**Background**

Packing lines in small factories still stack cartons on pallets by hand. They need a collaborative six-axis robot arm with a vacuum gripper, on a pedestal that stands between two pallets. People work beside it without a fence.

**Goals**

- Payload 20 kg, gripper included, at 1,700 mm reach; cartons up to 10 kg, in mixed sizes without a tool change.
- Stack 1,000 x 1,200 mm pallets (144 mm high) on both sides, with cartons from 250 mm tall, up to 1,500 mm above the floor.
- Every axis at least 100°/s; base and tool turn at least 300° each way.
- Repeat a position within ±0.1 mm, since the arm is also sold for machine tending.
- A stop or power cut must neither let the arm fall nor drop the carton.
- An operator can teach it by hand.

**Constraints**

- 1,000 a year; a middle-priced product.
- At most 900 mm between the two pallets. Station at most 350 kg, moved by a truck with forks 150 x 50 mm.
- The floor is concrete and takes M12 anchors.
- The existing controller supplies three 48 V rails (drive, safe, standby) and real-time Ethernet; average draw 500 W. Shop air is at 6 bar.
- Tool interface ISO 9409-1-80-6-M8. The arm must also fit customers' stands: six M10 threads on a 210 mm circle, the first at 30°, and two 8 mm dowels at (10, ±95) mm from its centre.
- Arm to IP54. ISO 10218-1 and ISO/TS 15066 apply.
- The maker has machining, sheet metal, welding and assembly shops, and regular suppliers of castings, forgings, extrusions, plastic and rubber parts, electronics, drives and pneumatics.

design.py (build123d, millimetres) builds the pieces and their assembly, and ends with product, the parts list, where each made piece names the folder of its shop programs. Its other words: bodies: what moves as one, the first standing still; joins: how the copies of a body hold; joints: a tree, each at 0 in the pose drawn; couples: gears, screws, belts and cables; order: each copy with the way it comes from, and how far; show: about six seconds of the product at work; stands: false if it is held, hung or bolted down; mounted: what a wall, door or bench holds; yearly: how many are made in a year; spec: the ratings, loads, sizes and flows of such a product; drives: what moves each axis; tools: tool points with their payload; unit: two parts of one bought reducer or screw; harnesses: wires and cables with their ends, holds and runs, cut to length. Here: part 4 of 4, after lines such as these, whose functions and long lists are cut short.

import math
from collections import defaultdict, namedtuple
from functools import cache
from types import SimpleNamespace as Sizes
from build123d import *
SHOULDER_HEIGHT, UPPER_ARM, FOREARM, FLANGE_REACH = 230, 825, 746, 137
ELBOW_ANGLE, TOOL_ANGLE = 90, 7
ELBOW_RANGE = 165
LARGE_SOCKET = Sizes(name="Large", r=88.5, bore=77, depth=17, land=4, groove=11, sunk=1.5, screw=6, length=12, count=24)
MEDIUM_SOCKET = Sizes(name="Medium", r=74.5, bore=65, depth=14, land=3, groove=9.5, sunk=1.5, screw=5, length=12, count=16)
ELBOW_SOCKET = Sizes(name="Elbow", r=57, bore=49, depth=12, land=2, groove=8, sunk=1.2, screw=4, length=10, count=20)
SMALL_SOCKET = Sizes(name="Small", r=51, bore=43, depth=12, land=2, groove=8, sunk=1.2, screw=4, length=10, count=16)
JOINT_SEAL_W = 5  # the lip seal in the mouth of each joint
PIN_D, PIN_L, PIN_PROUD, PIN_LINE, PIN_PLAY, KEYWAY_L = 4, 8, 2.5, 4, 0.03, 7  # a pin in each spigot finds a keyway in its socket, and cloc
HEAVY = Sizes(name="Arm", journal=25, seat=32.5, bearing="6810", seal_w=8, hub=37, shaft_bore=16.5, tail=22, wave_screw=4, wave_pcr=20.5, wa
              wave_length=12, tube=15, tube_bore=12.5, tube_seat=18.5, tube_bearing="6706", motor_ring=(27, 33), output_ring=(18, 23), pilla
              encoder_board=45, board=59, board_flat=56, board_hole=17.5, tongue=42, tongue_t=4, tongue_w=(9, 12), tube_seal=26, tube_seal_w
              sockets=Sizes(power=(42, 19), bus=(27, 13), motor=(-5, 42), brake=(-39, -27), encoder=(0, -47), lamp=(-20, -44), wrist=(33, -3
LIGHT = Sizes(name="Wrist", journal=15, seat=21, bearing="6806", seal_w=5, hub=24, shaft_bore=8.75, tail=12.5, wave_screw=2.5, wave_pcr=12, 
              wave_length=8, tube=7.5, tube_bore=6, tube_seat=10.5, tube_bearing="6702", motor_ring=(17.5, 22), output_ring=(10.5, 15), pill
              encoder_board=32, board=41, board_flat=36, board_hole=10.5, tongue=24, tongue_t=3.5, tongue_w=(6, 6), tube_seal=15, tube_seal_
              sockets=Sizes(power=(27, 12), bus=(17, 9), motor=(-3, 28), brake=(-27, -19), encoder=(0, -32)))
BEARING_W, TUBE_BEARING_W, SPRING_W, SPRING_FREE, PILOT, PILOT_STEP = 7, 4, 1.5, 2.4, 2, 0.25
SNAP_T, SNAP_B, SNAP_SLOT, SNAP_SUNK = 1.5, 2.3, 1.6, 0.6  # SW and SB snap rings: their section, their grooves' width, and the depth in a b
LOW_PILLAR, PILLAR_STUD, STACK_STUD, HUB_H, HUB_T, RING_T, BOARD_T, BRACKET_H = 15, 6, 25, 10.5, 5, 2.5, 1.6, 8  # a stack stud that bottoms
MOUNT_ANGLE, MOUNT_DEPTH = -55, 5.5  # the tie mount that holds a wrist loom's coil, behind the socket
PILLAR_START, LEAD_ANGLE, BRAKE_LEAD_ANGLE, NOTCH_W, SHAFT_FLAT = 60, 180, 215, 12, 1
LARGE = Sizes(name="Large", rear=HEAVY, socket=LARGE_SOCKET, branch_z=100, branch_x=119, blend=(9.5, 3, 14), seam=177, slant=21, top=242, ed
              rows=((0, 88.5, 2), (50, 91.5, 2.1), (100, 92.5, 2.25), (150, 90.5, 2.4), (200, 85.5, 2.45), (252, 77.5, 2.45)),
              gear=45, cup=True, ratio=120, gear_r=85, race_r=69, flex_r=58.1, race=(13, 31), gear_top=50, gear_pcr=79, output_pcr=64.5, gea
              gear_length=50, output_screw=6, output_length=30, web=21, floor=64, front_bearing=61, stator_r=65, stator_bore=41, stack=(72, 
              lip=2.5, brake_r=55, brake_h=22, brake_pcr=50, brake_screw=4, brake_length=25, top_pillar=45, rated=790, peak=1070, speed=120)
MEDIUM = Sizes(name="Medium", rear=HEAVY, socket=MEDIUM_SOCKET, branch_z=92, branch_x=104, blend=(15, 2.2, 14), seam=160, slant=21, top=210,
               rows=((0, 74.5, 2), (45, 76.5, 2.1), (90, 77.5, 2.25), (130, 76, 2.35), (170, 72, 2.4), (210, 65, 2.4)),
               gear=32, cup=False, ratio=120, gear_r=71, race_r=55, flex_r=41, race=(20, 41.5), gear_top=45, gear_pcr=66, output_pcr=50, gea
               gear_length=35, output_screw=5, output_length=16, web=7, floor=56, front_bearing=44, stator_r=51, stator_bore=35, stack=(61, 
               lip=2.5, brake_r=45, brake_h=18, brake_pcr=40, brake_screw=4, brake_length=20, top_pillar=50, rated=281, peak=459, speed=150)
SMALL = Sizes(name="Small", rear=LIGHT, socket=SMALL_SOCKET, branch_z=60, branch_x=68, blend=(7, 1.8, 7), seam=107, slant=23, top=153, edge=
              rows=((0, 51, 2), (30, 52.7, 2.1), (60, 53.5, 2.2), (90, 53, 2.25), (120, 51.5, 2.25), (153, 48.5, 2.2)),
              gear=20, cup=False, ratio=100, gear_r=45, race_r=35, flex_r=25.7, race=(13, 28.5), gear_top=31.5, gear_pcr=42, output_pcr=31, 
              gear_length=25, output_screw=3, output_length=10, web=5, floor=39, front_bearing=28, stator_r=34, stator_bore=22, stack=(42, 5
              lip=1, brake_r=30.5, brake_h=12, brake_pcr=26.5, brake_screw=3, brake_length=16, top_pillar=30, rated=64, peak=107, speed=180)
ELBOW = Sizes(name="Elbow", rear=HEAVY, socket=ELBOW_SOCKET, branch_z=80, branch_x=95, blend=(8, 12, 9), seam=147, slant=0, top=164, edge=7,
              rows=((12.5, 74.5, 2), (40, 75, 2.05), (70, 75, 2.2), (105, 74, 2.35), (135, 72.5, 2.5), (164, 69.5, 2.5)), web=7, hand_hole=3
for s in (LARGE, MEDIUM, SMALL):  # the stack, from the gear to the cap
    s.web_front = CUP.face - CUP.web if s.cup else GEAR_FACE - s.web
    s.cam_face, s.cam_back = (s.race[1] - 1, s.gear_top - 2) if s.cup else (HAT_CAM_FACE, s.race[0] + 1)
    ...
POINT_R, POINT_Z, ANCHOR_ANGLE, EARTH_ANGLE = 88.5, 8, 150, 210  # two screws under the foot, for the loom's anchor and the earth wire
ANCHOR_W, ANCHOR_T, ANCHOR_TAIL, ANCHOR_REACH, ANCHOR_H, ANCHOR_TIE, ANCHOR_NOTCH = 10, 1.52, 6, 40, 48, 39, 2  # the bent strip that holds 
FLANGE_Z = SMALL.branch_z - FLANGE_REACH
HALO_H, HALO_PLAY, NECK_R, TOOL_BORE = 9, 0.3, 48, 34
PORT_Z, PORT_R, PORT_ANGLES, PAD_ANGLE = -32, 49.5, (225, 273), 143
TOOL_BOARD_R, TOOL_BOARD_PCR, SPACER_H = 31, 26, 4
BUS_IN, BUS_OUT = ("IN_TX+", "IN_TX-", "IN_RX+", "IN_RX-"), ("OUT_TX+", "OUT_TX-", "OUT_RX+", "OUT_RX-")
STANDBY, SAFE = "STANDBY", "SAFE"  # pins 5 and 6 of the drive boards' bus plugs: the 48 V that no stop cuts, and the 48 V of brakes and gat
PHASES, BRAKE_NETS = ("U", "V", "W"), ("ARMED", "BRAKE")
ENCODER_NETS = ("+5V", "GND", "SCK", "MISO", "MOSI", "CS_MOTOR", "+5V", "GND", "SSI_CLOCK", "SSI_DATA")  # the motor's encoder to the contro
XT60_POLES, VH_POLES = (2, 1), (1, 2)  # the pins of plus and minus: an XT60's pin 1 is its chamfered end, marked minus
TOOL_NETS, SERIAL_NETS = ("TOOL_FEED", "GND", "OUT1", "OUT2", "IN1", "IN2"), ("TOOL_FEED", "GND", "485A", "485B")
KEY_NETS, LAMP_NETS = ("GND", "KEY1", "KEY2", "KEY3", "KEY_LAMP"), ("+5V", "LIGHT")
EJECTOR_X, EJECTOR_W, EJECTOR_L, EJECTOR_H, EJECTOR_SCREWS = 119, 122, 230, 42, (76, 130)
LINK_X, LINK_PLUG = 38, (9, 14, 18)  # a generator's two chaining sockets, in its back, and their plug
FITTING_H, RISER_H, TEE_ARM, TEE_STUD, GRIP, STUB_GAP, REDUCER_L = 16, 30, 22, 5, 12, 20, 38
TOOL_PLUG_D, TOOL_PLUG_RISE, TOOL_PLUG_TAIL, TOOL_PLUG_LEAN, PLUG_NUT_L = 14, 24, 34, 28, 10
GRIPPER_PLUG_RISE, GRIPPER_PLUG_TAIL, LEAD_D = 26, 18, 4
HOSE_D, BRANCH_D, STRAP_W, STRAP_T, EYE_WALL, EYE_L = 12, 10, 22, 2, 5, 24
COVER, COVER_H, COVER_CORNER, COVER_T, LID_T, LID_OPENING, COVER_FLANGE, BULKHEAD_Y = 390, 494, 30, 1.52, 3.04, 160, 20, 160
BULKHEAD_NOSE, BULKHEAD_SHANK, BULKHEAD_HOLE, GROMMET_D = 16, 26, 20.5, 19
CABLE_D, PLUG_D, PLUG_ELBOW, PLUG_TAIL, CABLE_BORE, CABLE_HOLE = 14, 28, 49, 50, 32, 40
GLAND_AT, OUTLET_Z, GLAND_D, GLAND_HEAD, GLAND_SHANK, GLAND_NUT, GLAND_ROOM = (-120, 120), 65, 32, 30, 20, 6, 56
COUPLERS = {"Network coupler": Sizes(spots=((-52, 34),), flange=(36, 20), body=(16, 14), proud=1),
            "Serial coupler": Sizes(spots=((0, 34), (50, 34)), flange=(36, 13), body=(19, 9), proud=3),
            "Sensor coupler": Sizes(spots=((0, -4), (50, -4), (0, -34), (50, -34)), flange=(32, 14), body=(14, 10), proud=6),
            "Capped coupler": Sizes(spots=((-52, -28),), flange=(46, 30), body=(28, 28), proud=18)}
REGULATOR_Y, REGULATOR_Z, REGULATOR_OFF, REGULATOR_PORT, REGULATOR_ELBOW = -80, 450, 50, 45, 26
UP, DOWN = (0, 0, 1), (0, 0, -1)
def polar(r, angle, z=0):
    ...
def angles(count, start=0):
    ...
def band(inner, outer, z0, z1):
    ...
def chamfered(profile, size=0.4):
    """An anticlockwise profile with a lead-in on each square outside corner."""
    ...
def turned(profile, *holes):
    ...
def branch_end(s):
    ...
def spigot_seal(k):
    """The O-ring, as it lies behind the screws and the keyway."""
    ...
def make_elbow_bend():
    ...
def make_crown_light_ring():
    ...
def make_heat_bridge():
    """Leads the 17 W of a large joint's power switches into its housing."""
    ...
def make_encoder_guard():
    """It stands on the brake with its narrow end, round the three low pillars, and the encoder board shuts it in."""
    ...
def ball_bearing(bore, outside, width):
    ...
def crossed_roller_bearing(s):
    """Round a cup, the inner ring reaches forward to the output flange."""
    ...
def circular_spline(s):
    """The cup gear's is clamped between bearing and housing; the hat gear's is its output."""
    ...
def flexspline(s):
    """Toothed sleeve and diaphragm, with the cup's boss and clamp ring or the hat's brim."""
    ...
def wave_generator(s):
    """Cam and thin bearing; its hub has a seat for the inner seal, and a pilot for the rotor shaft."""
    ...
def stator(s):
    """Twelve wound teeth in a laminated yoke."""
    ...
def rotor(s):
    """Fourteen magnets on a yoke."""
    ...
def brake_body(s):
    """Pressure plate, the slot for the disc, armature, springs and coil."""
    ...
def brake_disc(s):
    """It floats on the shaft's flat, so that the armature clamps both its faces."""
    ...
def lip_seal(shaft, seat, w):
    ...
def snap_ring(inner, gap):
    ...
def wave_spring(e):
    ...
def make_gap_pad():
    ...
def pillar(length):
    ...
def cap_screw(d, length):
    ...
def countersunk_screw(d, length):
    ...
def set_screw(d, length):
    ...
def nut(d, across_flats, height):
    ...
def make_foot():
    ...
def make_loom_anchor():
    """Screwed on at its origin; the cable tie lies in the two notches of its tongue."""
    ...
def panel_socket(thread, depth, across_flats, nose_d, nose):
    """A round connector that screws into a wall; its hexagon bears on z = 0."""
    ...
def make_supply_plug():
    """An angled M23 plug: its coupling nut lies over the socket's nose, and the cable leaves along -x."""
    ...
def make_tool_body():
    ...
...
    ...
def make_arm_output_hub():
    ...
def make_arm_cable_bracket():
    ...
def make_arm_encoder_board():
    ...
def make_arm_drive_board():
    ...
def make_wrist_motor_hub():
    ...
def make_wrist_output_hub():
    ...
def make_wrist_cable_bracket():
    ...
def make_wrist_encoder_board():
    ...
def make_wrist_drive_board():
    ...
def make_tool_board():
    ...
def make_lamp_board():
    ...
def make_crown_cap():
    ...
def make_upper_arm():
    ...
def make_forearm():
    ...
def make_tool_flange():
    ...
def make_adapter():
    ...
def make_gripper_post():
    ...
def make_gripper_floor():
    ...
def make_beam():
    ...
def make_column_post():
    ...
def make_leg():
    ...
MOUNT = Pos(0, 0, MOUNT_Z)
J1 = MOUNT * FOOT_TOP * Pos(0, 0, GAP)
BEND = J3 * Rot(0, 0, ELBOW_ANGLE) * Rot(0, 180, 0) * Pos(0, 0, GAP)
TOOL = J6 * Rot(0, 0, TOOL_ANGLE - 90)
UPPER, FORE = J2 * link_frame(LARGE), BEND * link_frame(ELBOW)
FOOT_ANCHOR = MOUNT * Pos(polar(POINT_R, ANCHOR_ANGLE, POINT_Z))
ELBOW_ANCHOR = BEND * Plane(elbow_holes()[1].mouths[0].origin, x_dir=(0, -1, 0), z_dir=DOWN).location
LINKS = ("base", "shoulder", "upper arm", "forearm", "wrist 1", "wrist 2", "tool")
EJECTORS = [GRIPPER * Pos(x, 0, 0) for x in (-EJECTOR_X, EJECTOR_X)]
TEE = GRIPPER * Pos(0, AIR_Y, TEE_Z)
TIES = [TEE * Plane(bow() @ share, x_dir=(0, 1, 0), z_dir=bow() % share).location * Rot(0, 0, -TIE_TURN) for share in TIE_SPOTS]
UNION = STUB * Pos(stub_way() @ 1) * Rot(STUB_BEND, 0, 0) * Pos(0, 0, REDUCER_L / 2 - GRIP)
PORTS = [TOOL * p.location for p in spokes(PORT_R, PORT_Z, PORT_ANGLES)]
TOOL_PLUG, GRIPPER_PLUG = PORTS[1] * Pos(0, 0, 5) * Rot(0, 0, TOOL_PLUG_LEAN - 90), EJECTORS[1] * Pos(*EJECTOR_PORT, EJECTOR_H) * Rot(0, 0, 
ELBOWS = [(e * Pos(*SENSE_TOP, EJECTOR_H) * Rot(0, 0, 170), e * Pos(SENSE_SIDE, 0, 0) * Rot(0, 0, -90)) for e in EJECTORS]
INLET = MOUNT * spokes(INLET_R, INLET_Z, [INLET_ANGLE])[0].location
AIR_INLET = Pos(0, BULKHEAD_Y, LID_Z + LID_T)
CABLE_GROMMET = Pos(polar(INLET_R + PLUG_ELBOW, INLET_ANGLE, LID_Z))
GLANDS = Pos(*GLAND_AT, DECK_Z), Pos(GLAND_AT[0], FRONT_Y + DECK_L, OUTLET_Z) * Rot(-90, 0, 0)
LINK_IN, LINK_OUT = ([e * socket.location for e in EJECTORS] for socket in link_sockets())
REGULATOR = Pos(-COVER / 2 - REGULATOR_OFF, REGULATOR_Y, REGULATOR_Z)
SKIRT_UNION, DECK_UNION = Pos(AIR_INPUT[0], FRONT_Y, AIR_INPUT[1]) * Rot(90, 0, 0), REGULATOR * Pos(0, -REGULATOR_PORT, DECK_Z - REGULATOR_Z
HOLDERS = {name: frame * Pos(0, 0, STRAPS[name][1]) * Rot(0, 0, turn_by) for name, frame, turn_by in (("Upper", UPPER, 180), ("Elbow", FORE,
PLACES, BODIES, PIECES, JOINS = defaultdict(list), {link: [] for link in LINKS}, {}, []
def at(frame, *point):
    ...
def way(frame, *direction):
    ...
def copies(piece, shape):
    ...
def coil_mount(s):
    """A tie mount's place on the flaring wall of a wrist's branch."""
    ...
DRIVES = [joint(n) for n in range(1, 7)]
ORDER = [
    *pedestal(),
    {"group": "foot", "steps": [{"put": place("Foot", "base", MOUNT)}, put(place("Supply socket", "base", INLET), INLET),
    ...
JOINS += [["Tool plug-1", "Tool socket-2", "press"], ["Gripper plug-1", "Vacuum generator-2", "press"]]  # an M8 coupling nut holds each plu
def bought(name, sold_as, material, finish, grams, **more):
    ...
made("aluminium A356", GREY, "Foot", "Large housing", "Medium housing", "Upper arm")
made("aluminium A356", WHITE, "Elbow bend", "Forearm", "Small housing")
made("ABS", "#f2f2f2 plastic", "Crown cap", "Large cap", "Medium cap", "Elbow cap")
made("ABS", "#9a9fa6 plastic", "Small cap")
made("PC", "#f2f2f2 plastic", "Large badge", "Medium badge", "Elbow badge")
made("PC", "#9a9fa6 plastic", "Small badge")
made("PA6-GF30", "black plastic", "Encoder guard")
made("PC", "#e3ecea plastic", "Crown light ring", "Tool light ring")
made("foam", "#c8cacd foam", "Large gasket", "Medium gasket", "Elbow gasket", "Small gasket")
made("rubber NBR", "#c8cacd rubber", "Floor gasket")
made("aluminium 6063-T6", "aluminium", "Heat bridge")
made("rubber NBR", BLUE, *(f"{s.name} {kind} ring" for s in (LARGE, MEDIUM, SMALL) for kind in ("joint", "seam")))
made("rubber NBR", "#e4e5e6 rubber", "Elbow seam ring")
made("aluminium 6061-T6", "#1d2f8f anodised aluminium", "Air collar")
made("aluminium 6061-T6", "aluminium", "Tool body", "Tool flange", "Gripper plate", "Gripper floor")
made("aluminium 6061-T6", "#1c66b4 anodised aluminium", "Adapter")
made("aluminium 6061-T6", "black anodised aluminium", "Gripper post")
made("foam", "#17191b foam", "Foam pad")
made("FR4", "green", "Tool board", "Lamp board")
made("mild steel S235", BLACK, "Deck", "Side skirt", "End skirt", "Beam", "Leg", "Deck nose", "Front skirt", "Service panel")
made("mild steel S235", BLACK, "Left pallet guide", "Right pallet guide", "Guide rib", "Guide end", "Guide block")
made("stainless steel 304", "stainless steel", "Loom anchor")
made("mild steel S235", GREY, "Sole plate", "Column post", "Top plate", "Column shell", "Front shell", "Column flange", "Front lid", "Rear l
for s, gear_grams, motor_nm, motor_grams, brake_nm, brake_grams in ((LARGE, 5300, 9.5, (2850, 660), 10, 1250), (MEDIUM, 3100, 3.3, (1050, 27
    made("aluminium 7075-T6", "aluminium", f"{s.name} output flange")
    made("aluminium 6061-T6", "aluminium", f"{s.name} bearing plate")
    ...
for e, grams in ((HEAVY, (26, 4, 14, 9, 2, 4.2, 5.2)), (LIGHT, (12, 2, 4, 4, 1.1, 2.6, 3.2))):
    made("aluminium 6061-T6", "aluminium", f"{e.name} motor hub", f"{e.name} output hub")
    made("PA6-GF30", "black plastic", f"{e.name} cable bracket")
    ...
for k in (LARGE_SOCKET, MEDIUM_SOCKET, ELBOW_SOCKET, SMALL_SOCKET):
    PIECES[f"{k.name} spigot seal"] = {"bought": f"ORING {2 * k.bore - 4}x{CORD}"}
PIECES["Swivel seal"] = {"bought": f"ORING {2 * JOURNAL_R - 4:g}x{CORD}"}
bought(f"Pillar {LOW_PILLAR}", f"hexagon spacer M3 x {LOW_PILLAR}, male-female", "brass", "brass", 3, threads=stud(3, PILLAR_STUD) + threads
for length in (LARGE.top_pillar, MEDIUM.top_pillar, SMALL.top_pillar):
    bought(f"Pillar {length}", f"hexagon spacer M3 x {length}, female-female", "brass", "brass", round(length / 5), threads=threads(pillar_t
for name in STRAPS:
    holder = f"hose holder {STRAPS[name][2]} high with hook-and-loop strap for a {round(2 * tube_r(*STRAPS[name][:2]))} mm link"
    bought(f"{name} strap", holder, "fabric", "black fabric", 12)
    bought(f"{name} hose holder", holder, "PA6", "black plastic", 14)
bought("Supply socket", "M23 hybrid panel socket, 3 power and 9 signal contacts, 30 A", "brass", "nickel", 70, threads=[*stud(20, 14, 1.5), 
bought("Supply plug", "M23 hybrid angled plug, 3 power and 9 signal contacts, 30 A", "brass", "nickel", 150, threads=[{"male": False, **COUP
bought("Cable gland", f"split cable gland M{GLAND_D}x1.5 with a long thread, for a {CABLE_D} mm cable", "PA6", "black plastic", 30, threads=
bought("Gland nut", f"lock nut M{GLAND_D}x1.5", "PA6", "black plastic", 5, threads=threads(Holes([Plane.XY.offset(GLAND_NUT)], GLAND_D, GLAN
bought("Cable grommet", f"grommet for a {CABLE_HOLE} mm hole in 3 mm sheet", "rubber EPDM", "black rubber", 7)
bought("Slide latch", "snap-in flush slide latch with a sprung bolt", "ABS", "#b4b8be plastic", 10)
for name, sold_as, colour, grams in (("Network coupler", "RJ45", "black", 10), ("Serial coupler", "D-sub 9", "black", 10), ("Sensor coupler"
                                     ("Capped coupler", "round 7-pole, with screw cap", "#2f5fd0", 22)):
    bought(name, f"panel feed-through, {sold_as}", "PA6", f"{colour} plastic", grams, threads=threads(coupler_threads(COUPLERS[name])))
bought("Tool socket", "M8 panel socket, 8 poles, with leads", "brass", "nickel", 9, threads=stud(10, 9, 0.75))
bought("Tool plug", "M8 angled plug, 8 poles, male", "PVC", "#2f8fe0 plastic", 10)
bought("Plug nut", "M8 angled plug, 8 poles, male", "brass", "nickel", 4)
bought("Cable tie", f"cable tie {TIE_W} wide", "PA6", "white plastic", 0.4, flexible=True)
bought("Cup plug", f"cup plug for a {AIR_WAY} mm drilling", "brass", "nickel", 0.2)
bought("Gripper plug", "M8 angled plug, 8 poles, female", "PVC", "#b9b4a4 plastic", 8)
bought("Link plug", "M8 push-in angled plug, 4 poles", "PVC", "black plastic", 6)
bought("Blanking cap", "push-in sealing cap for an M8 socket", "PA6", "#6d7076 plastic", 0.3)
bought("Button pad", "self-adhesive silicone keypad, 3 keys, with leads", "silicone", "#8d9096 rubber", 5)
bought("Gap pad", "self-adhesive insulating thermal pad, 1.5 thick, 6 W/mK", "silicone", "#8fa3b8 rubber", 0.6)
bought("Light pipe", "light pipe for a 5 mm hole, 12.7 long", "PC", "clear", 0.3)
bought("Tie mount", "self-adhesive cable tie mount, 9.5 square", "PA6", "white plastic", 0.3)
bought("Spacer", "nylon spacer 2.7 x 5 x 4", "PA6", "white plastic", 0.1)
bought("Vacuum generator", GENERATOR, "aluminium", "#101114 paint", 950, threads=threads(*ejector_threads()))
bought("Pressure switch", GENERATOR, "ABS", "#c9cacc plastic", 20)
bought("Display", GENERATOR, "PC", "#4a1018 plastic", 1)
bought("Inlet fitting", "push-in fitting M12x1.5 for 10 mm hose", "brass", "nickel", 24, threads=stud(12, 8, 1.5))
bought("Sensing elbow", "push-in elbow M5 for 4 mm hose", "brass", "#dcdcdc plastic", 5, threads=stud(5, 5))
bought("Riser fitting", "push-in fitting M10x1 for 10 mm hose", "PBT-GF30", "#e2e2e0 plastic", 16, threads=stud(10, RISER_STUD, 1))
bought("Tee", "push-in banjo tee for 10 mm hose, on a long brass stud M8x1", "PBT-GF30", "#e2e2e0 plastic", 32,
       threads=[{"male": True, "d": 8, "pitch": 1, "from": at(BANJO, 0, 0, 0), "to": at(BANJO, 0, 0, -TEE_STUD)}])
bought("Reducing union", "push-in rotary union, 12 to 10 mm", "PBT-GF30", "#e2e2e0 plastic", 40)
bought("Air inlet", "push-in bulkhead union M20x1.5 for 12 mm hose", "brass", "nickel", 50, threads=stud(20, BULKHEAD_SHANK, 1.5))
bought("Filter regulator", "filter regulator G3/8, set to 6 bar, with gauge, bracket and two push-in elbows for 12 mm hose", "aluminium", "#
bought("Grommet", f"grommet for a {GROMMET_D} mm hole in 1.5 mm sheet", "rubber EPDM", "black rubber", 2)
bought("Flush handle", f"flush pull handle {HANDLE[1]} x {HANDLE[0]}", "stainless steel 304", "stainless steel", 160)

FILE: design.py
bought("Branch hose", "PU hose 10 x 6.5, 148 long", "TPU", "black plastic", 8, tube=BRANCH_D)
bought("Stub hose", "PU hose 10 x 6.5, 44 long", "TPU", "black plastic", 2, tube=BRANCH_D)
bought("Levelling foot", "levelling foot M20, 80 across", "steel", "blackened steel", 1150, threads=[{"male": True, "d": 20, "pitch": 2.5, "from": [0, 0, 40], "to": [0, 0, 125]}])
PIECES.update({name: {"bought": standard} for name, standard in (("Set screw", "ISO4026 M3x8"), ("Stack stud", f"ROD M3x{STACK_STUD}"), ("Floor screw", "ISO10642 M3x10"), ("Dowel", "ISO2338 8x16"),
                                                                  ("Lock nut", "ISO4032 M20"), ("Bulkhead nut", "ISO4035 M20x1.5"), ("Port seal", "ORING 20x2"), ("Short set screw", "ISO4026 M3x6"),
                                                                  ("Clocking pin", f"ISO2338 {PIN_D}x{PIN_L}"), ("Handle screw", "ISO10642 M4x12"), ("Washer M12", "ISO7089 M12"), ("Nut M6", "ISO4032 M6"))})

# ================================================================ wiring
# The controller gives EtherCAT and three 48 V rails at the foot's socket, and all go from drive board to drive board through the cable tubes.
# The drive rail (10.5 A on average) has a 20 A thermal breaker, which holds the 60 A of a fast lift for 2 s: AWG12 to J3, from there AWG16 behind a 10 A fuse,
# and AWG18 behind each wrist board's 7 A. It feeds only the three-phase bridges (38, 17 or 5 A at rated torque).
# The safe rail, fused with 1 A, feeds the gate drivers and the brakes, which open one after another and are then held at half voltage: 0.45 A in all. No motor can feed it.
# The standby rail, fused with 1 A, feeds each board's 5 V and 3.3 V, the encoders, the crown's lamp, and the tool board with its 24 V, 0.5 A for the gripper.
# Each joint has two channels: the controller with the motor's encoder, and a monitor with the output's. Either can take away the torque and close the brake.
# The monitor opens its high switch as soon as the safe rail falls or the low switch stops; the coil then empties into the rail or a suppressor, and the brake closes fast.
# The stop button, its contactors and relays and the braking resistor are in the controller. The drives halt the arm, then drive rail and safe rail are cut, each by
# two contacts in series, and the brakes close. Standby rail and air stay on, and the gripper's valves are open without power: the load stays on the pad.
# To free a person, a hold-to-run key on the controller gives back the safe rail alone
BUS_COLOURS, SIGNAL_COLOURS = ("yellow", "orange", "white", "blue"), ("red", "black", "yellow", "green", "blue", "white", "orange", "brown", "grey", "violet")
CROSSED = (3, 4, 1, 2)  # a port's transmit pair meets the next one's receive pair
# Each way of the bus is a 100 ohm pair. Up to the wrist it is screened; the wrist's pairs are finer, for its twist.
# A screen's drain wire has a pin of its own at both ends: the sending board grounds it, the receiving board through 10 nF.
SCREENED_PAIR, FINE_PAIR = {"kind": "2x0.08 screened twisted pair robot cable", "d": 1.8}, {"kind": "2x0.05 twisted pair robot cable", "d": 1.1}
FOOT_COIL, SHOULDER_COIL, WRIST_COIL, TOOL_COIL = (56, 92, 66, 2.5), (50, -27, -41, 2.5), (24, -11, -22, 3.5), (21, -11, -22, 2.5)  # radius, from z, to z, turns
MOTOR_PLUG = {"amps": 45, "mm2": 6}


def end_on(piece, by, frame, spot, out, **more):
    return {"on": piece, "by": by, "at": at(frame, *spot), "out": way(frame, *out), **more}


def plain_wires(nets, size, colours, amps):
    return [[net, f"a.{pin}", f"b.{pin}", f"{size} {colour}", amps] for pin, (net, colour) in enumerate(zip(nets, colours), 1)]


def lead_set(name, after, a, b, run, wires):
    return {"name": name, "after": after, "ends": {"a": a, "b": b}, "runs": [["a", *run, "b"]], "wires": wires}


def joint_leads(j, motor_wire, amps, lengths):
    """Motor, brake and encoders come up round the edge of the drive board."""
    s, e, f = j.size, j.size.rear, j.frame
    edge, rise, reader = e.board + 3.5, 0.6 * e.board, j.board.replace("drive", "encoder")
    motor = end_on(j.motor[0], "lead", f, polar(s.lead_r, LEAD_ANGLE, s.stack[1] + s.winding), UP, row=way(f, 0, 1, 0))
    brake = end_on(j.brake, "lead", f, polar(s.brake_r, BRAKE_LEAD_ANGLE, s.brake_top - 4), polar(1, BRAKE_LEAD_ANGLE))
    return [lead_set(f"{j.name} motor leads", j.motor[0], motor, {"board": j.board, "ref": "J5", "after": j.last, **(MOTOR_PLUG if e is HEAVY else {})},
                     [lengths[0], at(f, polar(edge + 1, LEAD_ANGLE - 10, s.board_z)), at(f, polar(0.8 * e.board, 135, s.board_z + rise))],
                     plain_wires(PHASES, f"{motor_wire} silicone", ("red", "yellow", "blue"), amps)),
            lead_set(f"{j.name} brake leads", j.last, brake, {"board": j.board, "ref": "J6"}, [lengths[1], at(f, polar(edge, BRAKE_LEAD_ANGLE, s.board_z + 6))],
                     plain_wires(BRAKE_NETS, "AWG24 PTFE", ("red", "black"), 0.3)),
            lead_set(f"{j.name} encoder lead", reader, {"board": reader, "ref": "J1"}, {"board": j.board, "ref": "J7", "after": j.last},
                     [lengths[2], at(f, 0, -edge, s.board_z + 4)], plain_wires(ENCODER_NETS, "AWG28 PTFE", SIGNAL_COLOURS, 0.15))]


def station(j, key, central, lengths, onward="J2"):
    """One end of a loom: tied to a tongue of the cable bracket, then parted to the supply and bus sockets."""
    s, e = j.size, j.size.rear
    bundle = 0.24 * e.tube_bore
    if central:
        spot = (bundle + 0.7 - e.tube_bore, 0)
    elif e is HEAVY:
        spot = (e.board_flat + e.tongue_t / 2, (e.tongue_w[1] / 2 + 0.5 + bundle) * (1 if key == "in" else -1))
    else:
        spot = (e.board_flat + e.tongue_t + bundle + 1.7, 0)
    early = {"after": j.bracket} if key == "out" and not central else {}  # tied on the bench, before the drive board goes on
    power, bus = ("J1", "J3") if key == "in" else (onward, "J4")
    heavy = e is HEAVY and power != "J9"
    plus, minus = XT60_POLES if heavy else VH_POLES
    return Sizes(ends={f"{key} power": {"board": j.board, "ref": power, "keyed": "marked sleeves"}, f"{key} bus": {"board": j.board, "ref": bus, "keyed": "marked sleeves"}},
                 holds={key: {"tie": j.bracket, "at": at(j.frame, *spot, s.bracket_z + e.tongue - 6), "along": way(j.frame, *UP), **early}},
                 runs=[[key, lengths[0], f"{key} power"], [key, lengths[1], f"{key} bus"]], feed="+48V" if heavy else "FUSED>+48V", drain="GND>SCREEN",
                 plus=f"{key} power.{plus}", minus=f"{key} power.{minus}", standby=f"{key} bus.5", safe=f"{key} bus.6", bus=f"{key} bus",
                 pairs=CROSSED if key == "in" else (1, 2, 3, 4), screens=(7, 8))


def loom(name, after, source, sink, run, wire, amps, pair, *more, anchor=None, **cover):
    cores = [[f"{net}>{BUS_IN[b - 1]}", str(a), str(b), colour, 0.05] for net, a, b, colour in zip(BUS_OUT, source.pairs, sink.pairs, BUS_COLOURS)]
    drains = [[source.drain, str(a), str(b), "bare", 0] for a, b in zip(source.screens, sink.screens)] if pair is SCREENED_PAIR else []
    rails = [[source.feed, source.plus, sink.plus, f"{wire} PTFE flex red", amps], [SAFE, source.safe, sink.safe, "AWG26 PTFE flex grey", 0.45]] if sink.plus else []
    return {"name": name, "after": after, "ends": source.ends | sink.ends, "holds": source.holds | sink.holds | ({"anchor": anchor} if anchor else {}),
            "runs": [{"via": ["out", *run, "in"], **cover}, *source.runs, *sink.runs],
            "wires": [*rails, ["GND", source.minus, sink.minus, f"{wire} PTFE flex black", amps], [STANDBY, source.standby, sink.standby, "AWG26 PTFE flex violet", 0.5], *more],
            "cables": [{**pair, "from": source.bus, "to": sink.bus, "cores": cores[2 * k:2 * k + 2] + drains[k:k + 1]} for k in (0, 1)]}


def anchor_tie(copy, frame, bundle):
    return {"tie": copy, "at": at(frame, ANCHOR_REACH + ANCHOR_T + 0.4 + bundle / 2, 0, ANCHOR_TIE), "along": way(frame, *UP), "after": copy}


def through(j):
    """The cable tube, from the output to the cap."""
    return [at(j.frame, 0, 0, z) for z in (j.size.web_front - 2, j.size.stack[1])]


def beside(j):
    """From the branch, past the motor's can, to the side tongue."""
    s = j.size
    return [at(j.frame, s.can + 7, 0, s.branch_z + 0.3 * s.socket.r)]


def coil(frame, r, z0, z1, turns, end):
    """Slack turns round a joint's axis, from the cable tube's mouth onward. They wind and unwind like a clock spring, and take most of the twist off the wires in the tube."""
    last = round(6 * turns)
    return [at(frame, polar(r if k else 0.6 * r, end - 60 * (last - k), z0 + (z1 - z0) * k / last)) for k in range(last + 1)]


def wrist_loom(name, source, sink, amps):
    """Its coil lies in the next joint's branch, and ends at the tie mount there."""
    branch, seat = sink.frame * branch_end(SMALL), sink.frame * coil_mount(SMALL)
    return loom(name, f"@{sink.name}", station(source, "out", True, (48, 35)), station(sink, "in", False, (38, 35)),
                [740, *through(source)[::-1], *coil(branch, *WRIST_COIL, MOUNT_ANGLE - 90), "anchor", 50], "AWG18", amps, FINE_PAIR,
                anchor={"tie": sink.mount[0], "at": at(seat, TOOL_BORE - 6.8, 0, 0), "along": way(seat, 0, 1, 0), "after": sink.mount[0]})


def looms():
    j1, j2, j3, j4, j5, j6 = DRIVES
    contacts = {str(pin): at(INLET, polar(6, a, -14)) for pin, a in enumerate(angles(12), 1)}
    earth = end_on("Foot-1", "ring M4", MOUNT, polar(POINT_R, EARTH_ANGLE, POINT_Z), polar(-1, EARTH_ANGLE), row=list(DOWN), after="Supply socket-1")
    foot = Sizes(ends={"out": end_on("Supply socket-1", "lead", INLET, (0, 0, -14), DOWN, pins=contacts), "earth": earth}, holds={}, runs=[["out", 160, "earth"]],
                 feed="+48V", drain="SCREEN", plus="out.1", minus="out.2", standby="out.4", safe="out.9", bus="out", pairs=(5, 6, 7, 8), screens=(10, 11))
    tool = Sizes(ends={"in power": {"board": "Tool board-1", "ref": "J1"}, "in bus": {"board": "Tool board-1", "ref": "J3", "keyed": "marked sleeves"}},
                 holds={"in": {"tie": "Tie mount-3", "at": at(TOOL, polar(TOOL_BORE - 6.2, 90, PORT_Z)), "along": way(TOOL, 1, 0, 0)}},
                 runs=[["in", 75, "in power"], ["in", 85, "in bus"]], plus=None, standby="in power.1", minus="in power.2", bus="in bus", pairs=CROSSED)
    arm_centre, arm_side = (True, (80, 68)), (False, (44, 60))
    return [
        loom("Base loom", "@J1", foot, station(j1, "in", *arm_centre), [90, at(FOOT_ANCHOR, ANCHOR_REACH, 15, 18), "anchor", 1200, *coil(MOUNT, *FOOT_COIL, ANCHOR_ANGLE - 70)[::-1], *through(j1)], "AWG12", 20, SCREENED_PAIR,
             ["PE", "out.3", "earth.1", "AWG12 PTFE flex green-yellow"], anchor=anchor_tie("Loom anchor-1", FOOT_ANCHOR, 5.9)),
        loom("Shoulder loom", "@J2", station(j1, "out", *arm_side), station(j2, "in", *arm_centre),
             [1200, at(J1, LARGE.can + 5, 0, LARGE.encoder_z - 7), *coil(J1 * branch_end(LARGE), *SHOULDER_COIL, -90)[::-1], *through(j2)], "AWG12", 20, SCREENED_PAIR),
        loom("Upper arm loom", "@J3", station(j2, "out", *arm_side), station(j3, "in", *arm_side),
             [868, *beside(j2), at(UPPER, 0, 0, 200), at(UPPER, 0, 0, UPPER_ARM - 200), *beside(j3)], "AWG12", 20, SCREENED_PAIR, cover="braid"),
        loom("Forearm loom", "@J4", station(j3, "out", *arm_centre, onward="J9"), station(j4, "in", False, (38, 48)),
             [295, *through(j3)[::-1], "anchor", 800, at(BEND, 25, 0, ELBOW.seam - 22), at(FORE, 0, 0, 100), at(FORE, 0, 0, FOREARM - 100), *beside(j4)], "AWG16", 7, SCREENED_PAIR,
             anchor=anchor_tie("Loom anchor-2", ELBOW_ANCHOR, 5.7), cover="braid"),
        wrist_loom("Wrist 1 loom", j4, j5, 6), wrist_loom("Wrist 2 loom", j5, j6, 3),
        loom("Tool loom", "Tool light ring-1", station(j6, "out", True, (48, 35)), tool, [510, *through(j6)[::-1], *coil(TOOL, *TOOL_COIL, 0)], "AWG22", 0.5, FINE_PAIR)]


def tool_leads():
    sets = (("Serial socket leads", end_on("Tool socket-1", "lead", PORTS[0], (0, 0, -9), DOWN, pitch=1), "J4", SERIAL_NETS, 75),
            ("Tool socket leads", end_on("Tool socket-2", "lead", PORTS[1], (0, 0, -9), DOWN, pitch=1), "J5", TOOL_NETS, 75),
            ("Key leads", end_on("Button pad-1", "lead", TOOL, polar(SMALL_SOCKET.r, PAD_ANGLE, PORT_Z), polar(-1, PAD_ANGLE), pitch=1), "J6", KEY_NETS, 80))
    return [lead_set(name, "Tool light ring-1", end, {"board": "Tool board-1", "ref": ref}, [length], plain_wires(nets, "AWG26 PTFE", SIGNAL_COLOURS, 0.5))
            for name, end, ref, nets, length in sets]


def cord(name, kind, d, a, b, run, cores=(), **holds):
    """cores: net, colour and amps, pin to like pin."""
    wired = {"cores": [[net, str(pin), str(pin), colour, amps] for pin, (net, colour, amps) in enumerate(cores, 1)]} if cores else {}
    return {"name": name, "ends": {"a": a, "b": b}, "holds": holds, "runs": [["a", *run, "b"]], "cables": [{"kind": kind, "d": d, "from": "a", "to": "b", **wired}]}


def robot_cable():
    """From the foot's plug down the column and through the bay under the deck, and on to the controller. The plug's angled housing goes on after threading."""
    cores = [("+48V", "red 4 mm2", 20), ("GND", "black 4 mm2", 20), ("PE", "green-yellow 4 mm2", 0), (STANDBY, "violet", 0.5),
             *((net, colour, 0.05) for net, colour in zip(BUS_OUT, BUS_COLOURS)), (SAFE, "grey", 0.45), ("SCREEN", "bare", 0), ("SCREEN", "bare", 0)]
    plug = end_on("Supply socket-1", "M23 12", INLET, (-PLUG_TAIL, 0, PLUG_ELBOW), (-1, 0, 0), drawn="Supply plug-1", fitted_in_place=True)
    onward = {"by": "open", "at": at(GLANDS[1], 0, 0, 100), "out": way(GLANDS[1], *DOWN)}
    glands = {name: {"by": f"Cable gland-{k}", "at": at(frame, 0, 0, 0), "along": way(frame, *UP)} for k, (name, frame) in enumerate(zip(("deck", "skirt"), GLANDS), 1)}
    run = [553, at(CABLE_GROMMET, 0, 0, 0), "deck", 765, at(GLANDS[0], 0, 22, -85), [GLAND_AT[0], 260, OUTLET_Z - 10], "skirt", 100]
    return cord("Robot cable", "black 11x0.25 screened hybrid cable with two screened pairs", CABLE_D, plug, onward, run, cores, **glands) | {"after": "Supply plug-1"}


def air_supply():
    """From the union in the front skirt, under the beam and up through the deck to the filter regulator, and from there inside the column to its lid."""
    unions = enumerate((SKIRT_UNION, DECK_UNION, AIR_INLET), 1)
    (_, skirt), (over_deck, under_deck), (_, lid) = ([end_on(f"Air inlet-{k}", "fitting", frame, (0, 0, z), out) for z, out in ((BULKHEAD_NOSE, UP), (-BULKHEAD_SHANK, DOWN))] for k, frame in unions)
    inlet, outlet = (end_on("Filter regulator-1", "fitting", REGULATOR * port, (0, 0, REGULATOR_ELBOW), UP) for port in REGULATOR_PORTS)
    hoses = (("Supply hose", skirt, under_deck, [525, [-255, -260, 88], [-246, -175, 82]]), ("Riser hose", over_deck, inlet, [222]),
             ("Column hose", outlet, lid | {"after": "@Rear lid"}, [450, [-170, -35, 450], [-110, 40, 470], [-40, 150, 540]]))
    return [cord(name, "black PU hose 12x8", HOSE_D, *rest) for name, *rest in hoses]


def air_hose():
    """One length from the column's lid to the wrist. It slides through the three eyes, and its spare length stands in a bow behind the elbow,
    which pays out to the shoulder or the wrist as they turn, and springs back."""
    upper, elbow, wrist = (at(frame, hose_reach(name), 0, 0) for name, frame in HOLDERS.items())
    shoulder = [[-15, 175, 830], [-70, 185, 935], [-145, 130, 1070], [-180, 50, 1245], [-90, -10, 1345], [25, -35, 1365], [95, -20, 1395]]
    spare = [[150, 60, 1500], [190, 180, 1560], [255, 360, 1630], [300, 490, 1770], [270, 460, 1915], [185, 280, 1955], [105, 50, 1940]]
    arch = [[135, -780, 1915], [160, -920, 1880], [172, -938, 1845]]
    return cord("Air hose", "black PU hose 12x8", HOSE_D, end_on("Air inlet-3", "fitting", AIR_INLET, (0, 0, BULKHEAD_NOSE), UP, after="@Rear lid"),
                end_on("Reducing union-1", "fitting", UNION, (0, 0, REDUCER_L / 2), UP), [3230, *shoulder, upper, *spare, elbow, wrist, *arch])


def gripper_cable():
    """From the tool's plug it rises to the right bow, where two ties hold it. Its spare length lies in a loop behind the bow, and goes on to the generator."""
    inner, outer = (at(frame, (BRANCH_D + LEAD_D) / 2, 0, 0) for frame in TIES)
    spare = ((80, 12, -19), (130, 12, -14), (126, 12, -46), (52, 14, -22), (54, 44, -20), (100, 36, -34))
    runs = [["a", 19.5, "tie"], {"via": ["tie", 285, outer, *(at(TEE, *p) for p in spare), "b"], "dressed": True}]
    cores = list(zip(TOOL_NETS, ("white", "brown", "green", "yellow", "grey", "pink"), (0.1, 0.2, 0.05, 0.05, 0.01, 0.01)))
    return cord("Gripper cable", "grey 6x0.14 cable", LEAD_D, end_on("Tool socket-2", "M8 8", TOOL_PLUG, (TOOL_PLUG_TAIL, 0, TOOL_PLUG_RISE), (1, 0, 0), drawn="Tool plug-1"),
                end_on("Vacuum generator-2", "M8 8", GRIPPER_PLUG, (GRIPPER_PLUG_TAIL, 0, GRIPPER_PLUG_RISE), (1, 0, 0), drawn="Gripper plug-1"),
                [], cores, tie={"by": "Cable tie-1", "at": inner, "along": way(TIES[0], *UP)}) | {"runs": runs}


def dress_pack():
    """What runs outside: the air hose along the arm, the gripper's cables, and the sensing tubes of its pressure switches."""
    links = [end_on(f"Vacuum generator-{k}", "M8 4", frame, (LINK_PLUG[2], 0, LINK_PLUG[1]), (1, 0, 0), drawn=f"Link plug-{k}") for k, frame in ((1, LINK_IN[0]), (2, LINK_OUT[1]))]
    second_zone = [("TOOL_FEED", "brown", 0.05), ("OUT2", "white", 0.05), ("GND", "blue", 0.1), ("IN2", "black", 0.01)]
    return [air_hose(), gripper_cable(),
            cord("Generator link", "black 4x0.14 cable", 4, *links, [132], second_zone),
            *(cord(f"Sensing tube {k + 1}", "grey PU hose 4x2.5", 4, end_on(f"Sensing elbow-{k + 3}", "fitting", top, (16, 0, 14), (1, 0, 0)),
                   end_on(f"Sensing elbow-{k + 1}", "fitting", side, (16, 0, 14), (1, 0, 0)), [105]) for k, (top, side) in enumerate(ELBOWS))]


LEADS = {"Large": ("AWG10", 38, (160, 60, 50)), "Medium": ("AWG14", 17, (158, 65, 50)), "Small": ("AWG20", 5, (112, 60, 40))}  # the motor's 200 C wire, its amps, the three lengths
LAMP_LEAD = lead_set("Lamp lead", "@J2", {"board": DRIVES[0].board, "ref": "J8"}, {"board": "Lamp board-1", "ref": "J1"}, [140], plain_wires(LAMP_NETS, "AWG28 PTFE", SIGNAL_COLOURS, 0.08))
HARNESSES = [*(leads for j in DRIVES for leads in joint_leads(j, *LEADS[j.size.name])), *looms(), robot_cable(), LAMP_LEAD, *tool_leads(), *air_supply(), *dress_pack()]


def level(swing, shoulder, elbow, turn_by=0):
    return {"J1": swing, "J2": shoulder, "J3": elbow, "J4": shoulder + elbow, "J5": 0, "J6": turn_by}


if __name__ == "__main__":
    assembly = Compound(children=[
        *copies("Deck", make_deck()),  # Deck
        *copies("Large housing", make_large_housing()),  # Large housing
        *copies("Arm shaft seal", lip_seal(HEAVY.journal, HEAVY.seat, HEAVY.seal_w)),  # Arm shaft seal
        *copies("Arm tube seal", lip_seal(HEAVY.tube + 1, HEAVY.tube_seal, HEAVY.tube_seal_w)),  # Arm tube seal
        *copies("Arm shaft snap ring", snap_ring(HEAVY.snap_groove, 3)),  # Arm shaft snap ring
        *copies("Arm bore snap ring", snap_ring(HEAVY.seat + SNAP_SUNK - SNAP_B, 8)),  # Arm bore snap ring

        *copies("Large motor stator", stator(LARGE)),  # Large motor stator
        *copies("Large bearing plate", make_large_bearing_plate()),  # Large bearing plate
        *copies("Large rotor shaft", make_large_rotor_shaft()),  # Large rotor shaft
        *copies("Large motor rotor", rotor(LARGE)),  # Large motor rotor
        *copies("Arm rotor bearing inner", ball_bearing(HEAVY.journal, HEAVY.seat, BEARING_W)[0]),  # Arm rotor bearing inner
        *copies("Arm rotor bearing outer", ball_bearing(HEAVY.journal, HEAVY.seat, BEARING_W)[1]),  # Arm rotor bearing outer
        *copies("Large wave generator", wave_generator(LARGE)),  # Large wave generator
        *copies("Large flexspline", flexspline(LARGE)),  # Large flexspline
        *copies("Large circular spline", circular_spline(LARGE)),  # Large circular spline
        *copies("Large crossed roller inner", crossed_roller_bearing(LARGE)[0]),  # Large crossed roller inner
        *copies("Large crossed roller outer", crossed_roller_bearing(LARGE)[1]),  # Large crossed roller outer
        *copies("Large output flange", make_large_output_flange()),  # Large output flange
        *copies("Large cable tube", make_large_cable_tube()),  # Large cable tube
        *copies("Arm motor hub", make_arm_motor_hub()),  # Arm motor hub
        *copies("Arm motor encoder ring", turned(band(*HEAVY.motor_ring, 0, RING_T))),  # Arm motor encoder ring
        *copies("Arm output hub", make_arm_output_hub()),  # Arm output hub
        *copies("Arm output encoder ring", turned(band(*HEAVY.output_ring, 0, RING_T))),  # Arm output encoder ring
        *copies("Arm tube bearing inner", ball_bearing(HEAVY.tube, HEAVY.tube_seat, TUBE_BEARING_W)[0]),  # Arm tube bearing inner
        *copies("Arm tube bearing outer", ball_bearing(HEAVY.tube, HEAVY.tube_seat, TUBE_BEARING_W)[1]),  # Arm tube bearing outer
        *copies("Arm wave spring", wave_spring(HEAVY)),  # Arm wave spring
        *copies("Large brake", brake_body(LARGE)),  # Large brake
        *copies("Large brake disc", brake_disc(LARGE)),  # Large brake disc
        *copies("Set screw", set_screw(3, 8)),  # Set screw
        *copies("Short set screw", set_screw(3, 6)),  # Short set screw
        *copies("Clocking pin", turned(chamfered(band(0, PIN_D / 2, 0, PIN_L)))),  # Clocking pin
        *copies("Pillar 15", pillar(LOW_PILLAR)),  # Pillar 15
        *copies("Stack stud", turned(chamfered(band(0, 1.5, -STACK_STUD, 0)))),  # Stack stud
        *copies("Arm encoder board", make_arm_encoder_board()),  # Arm encoder board
        *copies("Arm cable bracket", make_arm_cable_bracket()),  # Arm cable bracket
        *copies("Heat bridge", make_heat_bridge()),  # Heat bridge
        *copies("Gap pad", make_gap_pad()),  # Gap pad
        *copies("Arm drive board", make_arm_drive_board()),  # Arm drive board
        *copies("Pillar 45", pillar(LARGE.top_pillar)),  # Pillar 45
        *copies("Large joint seal", lip_seal(LARGE.track, LARGE.gear_r, JOINT_SEAL_W)),  # Large joint seal
        *copies("Medium joint seal", lip_seal(MEDIUM.track, MEDIUM.gear_r, JOINT_SEAL_W)),  # Medium joint seal
        *copies("Small joint seal", lip_seal(SMALL.track, SMALL.gear_r, JOINT_SEAL_W)),  # Small joint seal
        *copies("Large spigot seal", spigot_seal(LARGE_SOCKET)),  # Large spigot seal
        *copies("Medium spigot seal", spigot_seal(MEDIUM_SOCKET)),  # Medium spigot seal
        *copies("Elbow spigot seal", spigot_seal(ELBOW_SOCKET)),  # Elbow spigot seal
        *copies("Small spigot seal", spigot_seal(SMALL_SOCKET)),  # Small spigot seal
        *copies("Medium housing", make_medium_housing()),  # Medium housing
        *copies("Medium motor stator", stator(MEDIUM)),  # Medium motor stator
        *copies("Medium bearing plate", make_medium_bearing_plate()),  # Medium bearing plate
        *copies("Medium rotor shaft", make_medium_rotor_shaft()),  # Medium rotor shaft
        *copies("Medium motor rotor", rotor(MEDIUM)),  # Medium motor rotor
        *copies("Medium wave generator", wave_generator(MEDIUM)),  # Medium wave generator
        *copies("Medium flexspline", flexspline(MEDIUM)),  # Medium flexspline
        *copies("Medium circular spline", circular_spline(MEDIUM)),  # Medium circular spline
        *copies("Medium crossed roller inner", crossed_roller_bearing(MEDIUM)[0]),  # Medium crossed roller inner
        *copies("Medium crossed roller outer", crossed_roller_bearing(MEDIUM)[1]),  # Medium crossed roller outer
        *copies("Medium output flange", make_medium_output_flange()),  # Medium output flange
        *copies("Medium cable tube", make_medium_cable_tube()),  # Medium cable tube
        *copies("Medium brake", brake_body(MEDIUM)),  # Medium brake
        *copies("Medium brake disc", brake_disc(MEDIUM)),  # Medium brake disc
        *copies("Pillar 50", pillar(MEDIUM.top_pillar)),  # Pillar 50
        *copies("Small housing", make_small_housing()),  # Small housing
        *copies("Wrist shaft seal", lip_seal(LIGHT.journal, LIGHT.seat, LIGHT.seal_w)),  # Wrist shaft seal
        *copies("Wrist tube seal", lip_seal(LIGHT.tube + 1, LIGHT.tube_seal, LIGHT.tube_seal_w)),  # Wrist tube seal
        *copies("Wrist shaft snap ring", snap_ring(LIGHT.snap_groove, 3)),  # Wrist shaft snap ring
        *copies("Wrist bore snap ring", snap_ring(LIGHT.seat + SNAP_SUNK - SNAP_B, 8)),  # Wrist bore snap ring
        *copies("Small motor stator", stator(SMALL)),  # Small motor stator
        *copies("Small bearing plate", make_small_bearing_plate()),  # Small bearing plate
        *copies("Small rotor shaft", make_small_rotor_shaft()),  # Small rotor shaft
        *copies("Small motor rotor", rotor(SMALL)),  # Small motor rotor
        *copies("Wrist rotor bearing inner", ball_bearing(LIGHT.journal, LIGHT.seat, BEARING_W)[0]),  # Wrist rotor bearing inner
        *copies("Wrist rotor bearing outer", ball_bearing(LIGHT.journal, LIGHT.seat, BEARING_W)[1]),  # Wrist rotor bearing outer
        *copies("Small wave generator", wave_generator(SMALL)),  # Small wave generator
        *copies("Small flexspline", flexspline(SMALL)),  # Small flexspline
        *copies("Small circular spline", circular_spline(SMALL)),  # Small circular spline
        *copies("Small crossed roller inner", crossed_roller_bearing(SMALL)[0]),  # Small crossed roller inner
        *copies("Small crossed roller outer", crossed_roller_bearing(SMALL)[1]),  # Small crossed roller outer
        *copies("Small output flange", make_small_output_flange()),  # Small output flange
        *copies("Small cable tube", make_small_cable_tube()),  # Small cable tube
        *copies("Wrist motor hub", make_wrist_motor_hub()),  # Wrist motor hub
        *copies("Wrist motor encoder ring", turned(band(*LIGHT.motor_ring, 0, RING_T))),  # Wrist motor encoder ring
        *copies("Wrist output hub", make_wrist_output_hub()),  # Wrist output hub
        *copies("Wrist output encoder ring", turned(band(*LIGHT.output_ring, 0, RING_T))),  # Wrist output encoder ring
        *copies("Wrist tube bearing inner", ball_bearing(LIGHT.tube, LIGHT.tube_seat, TUBE_BEARING_W)[0]),  # Wrist tube bearing inner
        *copies("Wrist tube bearing outer", ball_bearing(LIGHT.tube, LIGHT.tube_seat, TUBE_BEARING_W)[1]),  # Wrist tube bearing outer
        *copies("Wrist wave spring", wave_spring(LIGHT)),  # Wrist wave spring
        *copies("Small brake", brake_body(SMALL)),  # Small brake
        *copies("Small brake disc", brake_disc(SMALL)),  # Small brake disc
        *copies("Wrist encoder board", make_wrist_encoder_board()),  # Wrist encoder board
        *copies("Wrist cable bracket", make_wrist_cable_bracket()),  # Wrist cable bracket
        *copies("Encoder guard", make_encoder_guard()),  # Encoder guard
        *copies("Wrist drive board", make_wrist_drive_board()),  # Wrist drive board
        *copies("Pillar 30", pillar(SMALL.top_pillar)),  # Pillar 30
        *copies("End skirt", make_end_skirt()),  # End skirt
        *copies("Front skirt", make_front_skirt()),  # Front skirt
        *copies("Service panel", make_service_panel()),  # Service panel
        *copies("Deck nose", make_deck_nose()),  # Deck nose
        *copies("Flush handle", make_flush_handle()),  # Flush handle
        *copies("Left pallet guide", make_left_pallet_guide()),  # Left pallet guide
        *copies("Right pallet guide", make_right_pallet_guide()),  # Right pallet guide
        *copies("Guide rib", make_guide_rib()),  # Guide rib
        *copies("Guide end", make_guide_end()),  # Guide end
        *copies("Guide block", make_guide_block()),  # Guide block
        *copies("Front shell", make_front_shell()),  # Front shell
        *copies("Filter regulator", make_filter_regulator()),  # Filter regulator
        *copies("Grommet", grommet(HOSE_D + 1.5, GROMMET_D, COVER_T)),  # Grommet
        *copies("Cable grommet", grommet(CABLE_BORE, CABLE_HOLE, LID_T)),  # Cable grommet
        *copies("Cable gland", make_cable_gland()),  # Cable gland
        *copies("Gland nut", nut(GLAND_D, 41, GLAND_NUT)),  # Gland nut
        *copies("Supply plug", make_supply_plug()),  # Supply plug
        *copies("Hatch", make_hatch()),  # Hatch
        *copies("Slide latch", make_slide_latch()),  # Slide latch
        *copies("Network coupler", coupler(COUPLERS["Network coupler"])),  # Network coupler
        *copies("Serial coupler", coupler(COUPLERS["Serial coupler"])),  # Serial coupler
        *copies("Sensor coupler", coupler(COUPLERS["Sensor coupler"])),  # Sensor coupler
        *copies("Capped coupler", coupler(COUPLERS["Capped coupler"])),  # Capped coupler
        *copies("Loom anchor", make_loom_anchor()),  # Loom anchor
        *copies("Handle screw", countersunk_screw(4, 12)),  # Handle screw
        *copies("Washer M12", turned(band(6.5, 12, 0, 2.5))),  # Washer M12
        *copies("Nut M6", nut(6, 10, 5.2)),  # Nut M6
        *copies("Side skirt", make_side_skirt()),  # Side skirt
        *copies("Beam", make_beam()),  # Beam
        *copies("Leg", make_leg()),  # Leg
        *copies("Levelling foot", make_levelling_foot()),  # Levelling foot
        *copies("Lock nut", nut(20, 30, 18)),  # Lock nut
        *copies("Sole plate", make_sole_plate()),  # Sole plate
        *copies("Column post", make_column_post()),  # Column post
        *copies("Top plate", make_top_plate()),  # Top plate
        *copies("Dowel", turned(chamfered(band(0, 4, 0, 16), 0.8))),  # Dowel
        *copies("Column flange", make_column_flange()),  # Column flange
        *copies("Column shell", make_column_shell()),  # Column shell
        *copies("Rear lid", make_rear_lid()),  # Rear lid
        *copies("Air inlet", make_air_inlet()),  # Air inlet
        *copies("Bulkhead nut", nut(20, 30, 10)),  # Bulkhead nut
        *copies("Front lid", make_front_lid()),  # Front lid
        *copies("Foot", make_foot()),  # Foot
        *copies("Supply socket", panel_socket(20, 14, 25, 23, 26)),  # Supply socket
        *copies("Large joint ring", make_large_joint_ring()),  # Large joint ring
        *copies("Upper arm", make_upper_arm()),  # Upper arm
        *copies("Large seam ring", make_large_seam_ring()),  # Large seam ring
        *copies("Medium seam ring", make_medium_seam_ring()),  # Medium seam ring
        *copies("Elbow bend", make_elbow_bend()),  # Elbow bend
        *copies("Medium joint ring", make_medium_joint_ring()),  # Medium joint ring
        *copies("Forearm", make_forearm()),  # Forearm
        *copies("Elbow seam ring", make_elbow_seam_ring()),  # Elbow seam ring
        *copies("Small seam ring", make_small_seam_ring()),  # Small seam ring
        *copies("Small joint ring", make_small_joint_ring()),  # Small joint ring
        *copies("Tool body", make_tool_body()),  # Tool body
        *copies("Button pad", make_button_pad()),  # Button pad
        *copies("Tool flange", make_tool_flange()),  # Tool flange
        *copies("Light pipe", turned(band(0, 2.45, -13, -0.3))),  # Light pipe
        *copies("Tie mount", make_tie_mount()),  # Tie mount
        *copies("Tool socket", panel_socket(10, 9, 13, 8, 5)),  # Tool socket
        *copies("Tool light ring", make_tool_light_ring()),  # Tool light ring
        *copies("Spacer", turned(band(1.35, 2.5, 0, SPACER_H))),  # Spacer
        *copies("Tool board", make_tool_board()),  # Tool board
        *copies("Crown cap", make_crown_cap()),  # Crown cap
        *copies("Large badge", make_large_badge()),  # Large badge
        *copies("Large gasket", make_large_gasket()),  # Large gasket
        *copies("Lamp board", make_lamp_board()),  # Lamp board
        *copies("Crown light ring", make_crown_light_ring()),  # Crown light ring
        *copies("Large cap", make_large_cap()),  # Large cap
        *copies("Medium cap", make_medium_cap()),  # Medium cap
        *copies("Medium badge", make_medium_badge()),  # Medium badge
        *copies("Medium gasket", make_medium_gasket()),  # Medium gasket
        *copies("Elbow cap", make_elbow_cap()),  # Elbow cap
        *copies("Elbow badge", make_elbow_badge()),  # Elbow badge
        *copies("Elbow gasket", make_elbow_gasket()),  # Elbow gasket
        *copies("Small cap", make_small_cap()),  # Small cap
        *copies("Small badge", make_small_badge()),  # Small badge
        *copies("Small gasket", make_small_gasket()),  # Small gasket
        *copies("Gripper floor", make_gripper_floor()),  # Gripper floor
        *copies("Foam pad", make_foam_pad()),  # Foam pad
        *copies("Vacuum generator", make_vacuum_generator()),  # Vacuum generator
        *copies("Pressure switch", make_pressure_switch()),  # Pressure switch
        *copies("Display", make_display()),  # Display
        *copies("Inlet fitting", make_inlet_fitting()),  # Inlet fitting
        *copies("Tee", make_tee()),  # Tee
        *copies("Air collar", make_air_collar()),  # Air collar
        *copies("Swivel seal", make_swivel_seal()),  # Swivel seal
        *copies("Cup plug", make_cup_plug()),  # Cup plug
        *copies("Riser fitting", make_riser_fitting()),  # Riser fitting
        *copies("Branch hose", make_branch_hose()),  # Branch hose
        *copies("Stub hose", make_stub_hose()),  # Stub hose
        *copies("Reducing union", make_reducing_union()),  # Reducing union
        *copies("Adapter", make_adapter()),  # Adapter
        *copies("Gripper post", make_gripper_post()),  # Gripper post
        *copies("Gripper plate", make_gripper_plate()),  # Gripper plate
        *copies("Sensing elbow", make_sensing_elbow()),  # Sensing elbow
        *copies("Port seal", make_port_seal()),  # Port seal
        *copies("Floor gasket", make_floor_gasket()),  # Floor gasket
        *copies("Floor screw", countersunk_screw(3, 10)),  # Floor screw
        *copies("Tool plug", make_tool_plug()),  # Tool plug
        *copies("Plug nut", make_plug_nut()),  # Plug nut
        *copies("Cable tie", make_cable_tie()),  # Cable tie
        *copies("Gripper plug", angled_plug(9, GRIPPER_PLUG_RISE, GRIPPER_PLUG_TAIL)),  # Gripper plug
        *copies("Link plug", angled_plug(*LINK_PLUG)),  # Link plug
        *copies("Blanking cap", make_blanking_cap()),  # Blanking cap
        *copies("Upper strap", strap("Upper")),  # Upper strap
        *copies("Upper hose holder", hose_holder("Upper")),  # Upper hose holder
        *copies("Elbow strap", strap("Elbow")),  # Elbow strap
        *copies("Elbow hose holder", hose_holder("Elbow")),  # Elbow hose holder
        *copies("Wrist strap", strap("Wrist")),  # Wrist strap
        *copies("Wrist hose holder", hose_holder("Wrist")),  # Wrist hose holder
        *copies("Screw M4x16", cap_screw(4, 16)),  # Screw M4x16
        *copies("Screw M6x50", cap_screw(6, 50)),  # Screw M6x50
        *copies("Screw M4x12", cap_screw(4, 12)),  # Screw M4x12
        *copies("Screw M6x30", cap_screw(6, 30)),  # Screw M6x30
        *copies("Screw M12x25", cap_screw(12, 25)),  # Screw M12x25
        *copies("Screw M4x25", cap_screw(4, 25)),  # Screw M4x25
        *copies("Screw M4x10", cap_screw(4, 10)),  # Screw M4x10
        *copies("Screw M3x16", cap_screw(3, 16)),  # Screw M3x16
        *copies("Screw M5x35", cap_screw(5, 35)),  # Screw M5x35
        *copies("Screw M6x16", cap_screw(6, 16)),  # Screw M6x16
        *copies("Screw M4x20", cap_screw(4, 20)),  # Screw M4x20
        *copies("Screw M2.5x12", cap_screw(2.5, 12)),  # Screw M2.5x12
        *copies("Screw M3x25", cap_screw(3, 25)),  # Screw M3x25
        *copies("Screw M2.5x8", cap_screw(2.5, 8)),  # Screw M2.5x8
        *copies("Screw M3x10", cap_screw(3, 10)),  # Screw M3x10
        *copies("Screw M12x30", cap_screw(12, 30)),  # Screw M12x30
        *copies("Screw M6x12", cap_screw(6, 12)),  # Screw M6x12
        *copies("Screw M10x30", cap_screw(10, 30)),  # Screw M10x30
        *copies("Screw M5x12", cap_screw(5, 12)),  # Screw M5x12
        *copies("Screw M2.5x10", cap_screw(2.5, 10)),  # Screw M2.5x10
        *copies("Screw M5x16", cap_screw(5, 16)),  # Screw M5x16
        *copies("Screw M3x8", cap_screw(3, 8)),  # Screw M3x8
        *copies("Screw M8x12", cap_screw(8, 12)),  # Screw M8x12
        *copies("Screw M5x40", cap_screw(5, 40)),  # Screw M5x40
    ])

product = {
    "name": "Collaborative robot arm, 20 kg, with vacuum gripper on a pedestal",
    "yearly": 1000,
    "pieces": PIECES,
    "bodies": BODIES,
    "joins": JOINS,
    "stands": False,
    "mounted": ["Left pallet guide-1", "Right pallet guide-1"],  # by the site's floor anchors
    "joints": [{"name": j.name, "type": "hinge", "on": LINKS[n], "moves": LINKS[n + 1], "at": at(j.frame, 0, 0, sum(j.size.race) / 2), "axis": way(j.frame, *UP),
                "range": [-ELBOW_RANGE - ELBOW_ANGLE, ELBOW_RANGE - ELBOW_ANGLE] if j.size is MEDIUM else [-360, 360]} for n, j in enumerate(DRIVES)]
    + [{"name": f"{j.name} rotor", "type": "hinge", "on": j.fixed, "moves": f"{j.name} rotor", "at": at(j.frame, 0, 0, j.size.stack[0]), "axis": way(j.frame, *UP)} for j in DRIVES],
    # A cup gear turns once for its ratio; a hat gear, whose flexspline is held, for its ratio plus one.
    "couples": [{"follows": f"{j.name} rotor", "drive": j.name, "ratio": j.size.ratio + (0 if j.size.cup else 1), "between": j.mesh, "unit": True} for j in DRIVES],
    # Rated and peak are the gears' limits for the mean torque over their turns and for repeated peaks. The 20 kg include the gripper; at full reach they ask
    # about 650 N m of J2. A steady lift there takes 7.7 of the motor's 9.5 N m at the gear's 70 % efficiency, and the peak leaves 4.3 rad/s2 for 98 kg m2.
    "drives": [{"joint": j.name, "by": j.motor, "rated": j.size.rated, "peak": j.size.peak, "speed": j.size.speed, "brake": True} for j in DRIVES],
    "tools": [{"on": "Tool flange-1", "at": at(TOOL, 0, 0, FLANGE_Z), "payload_kg": 20}],
    "harnesses": HARNESSES,
    "order": ORDER,
    "show": [{"move": pose, "seconds": seconds} for pose, seconds in (
        (level(0, 5, 48, -7), 0.8), (level(0, -10, 10, -7), 0.7), (level(90, 20, 30, -187), 1.6), (level(90, 57, 35, -187), 0.8), (level(90, 10, 10, -97) | {"J5": 20}, 0.8),
        (level(-70, 40, -65, 63) | {"J5": -45}, 2.1), (level(0, 0, 0), 1.1))],
    # The arm weighs 73 kg; 7.5 kg of gripper and 200 kg of pedestal are estimates.
    "spec": {"grams": 280500, "volts": 48, "watts": 500, "ip": 54, "mates": [["Tool flange-1", "PCD 80"], ["Foot-1", "PCD 210"]],
             "flows": [{"of": "air", "bar": 6, "in": at(UNION, 0, 0, REDUCER_L / 2 - 2), "out": at(e, 0, EJECTOR_L / 2 - 2, EJECTOR_H / 2), "bore": 5} for e in EJECTORS]},
}
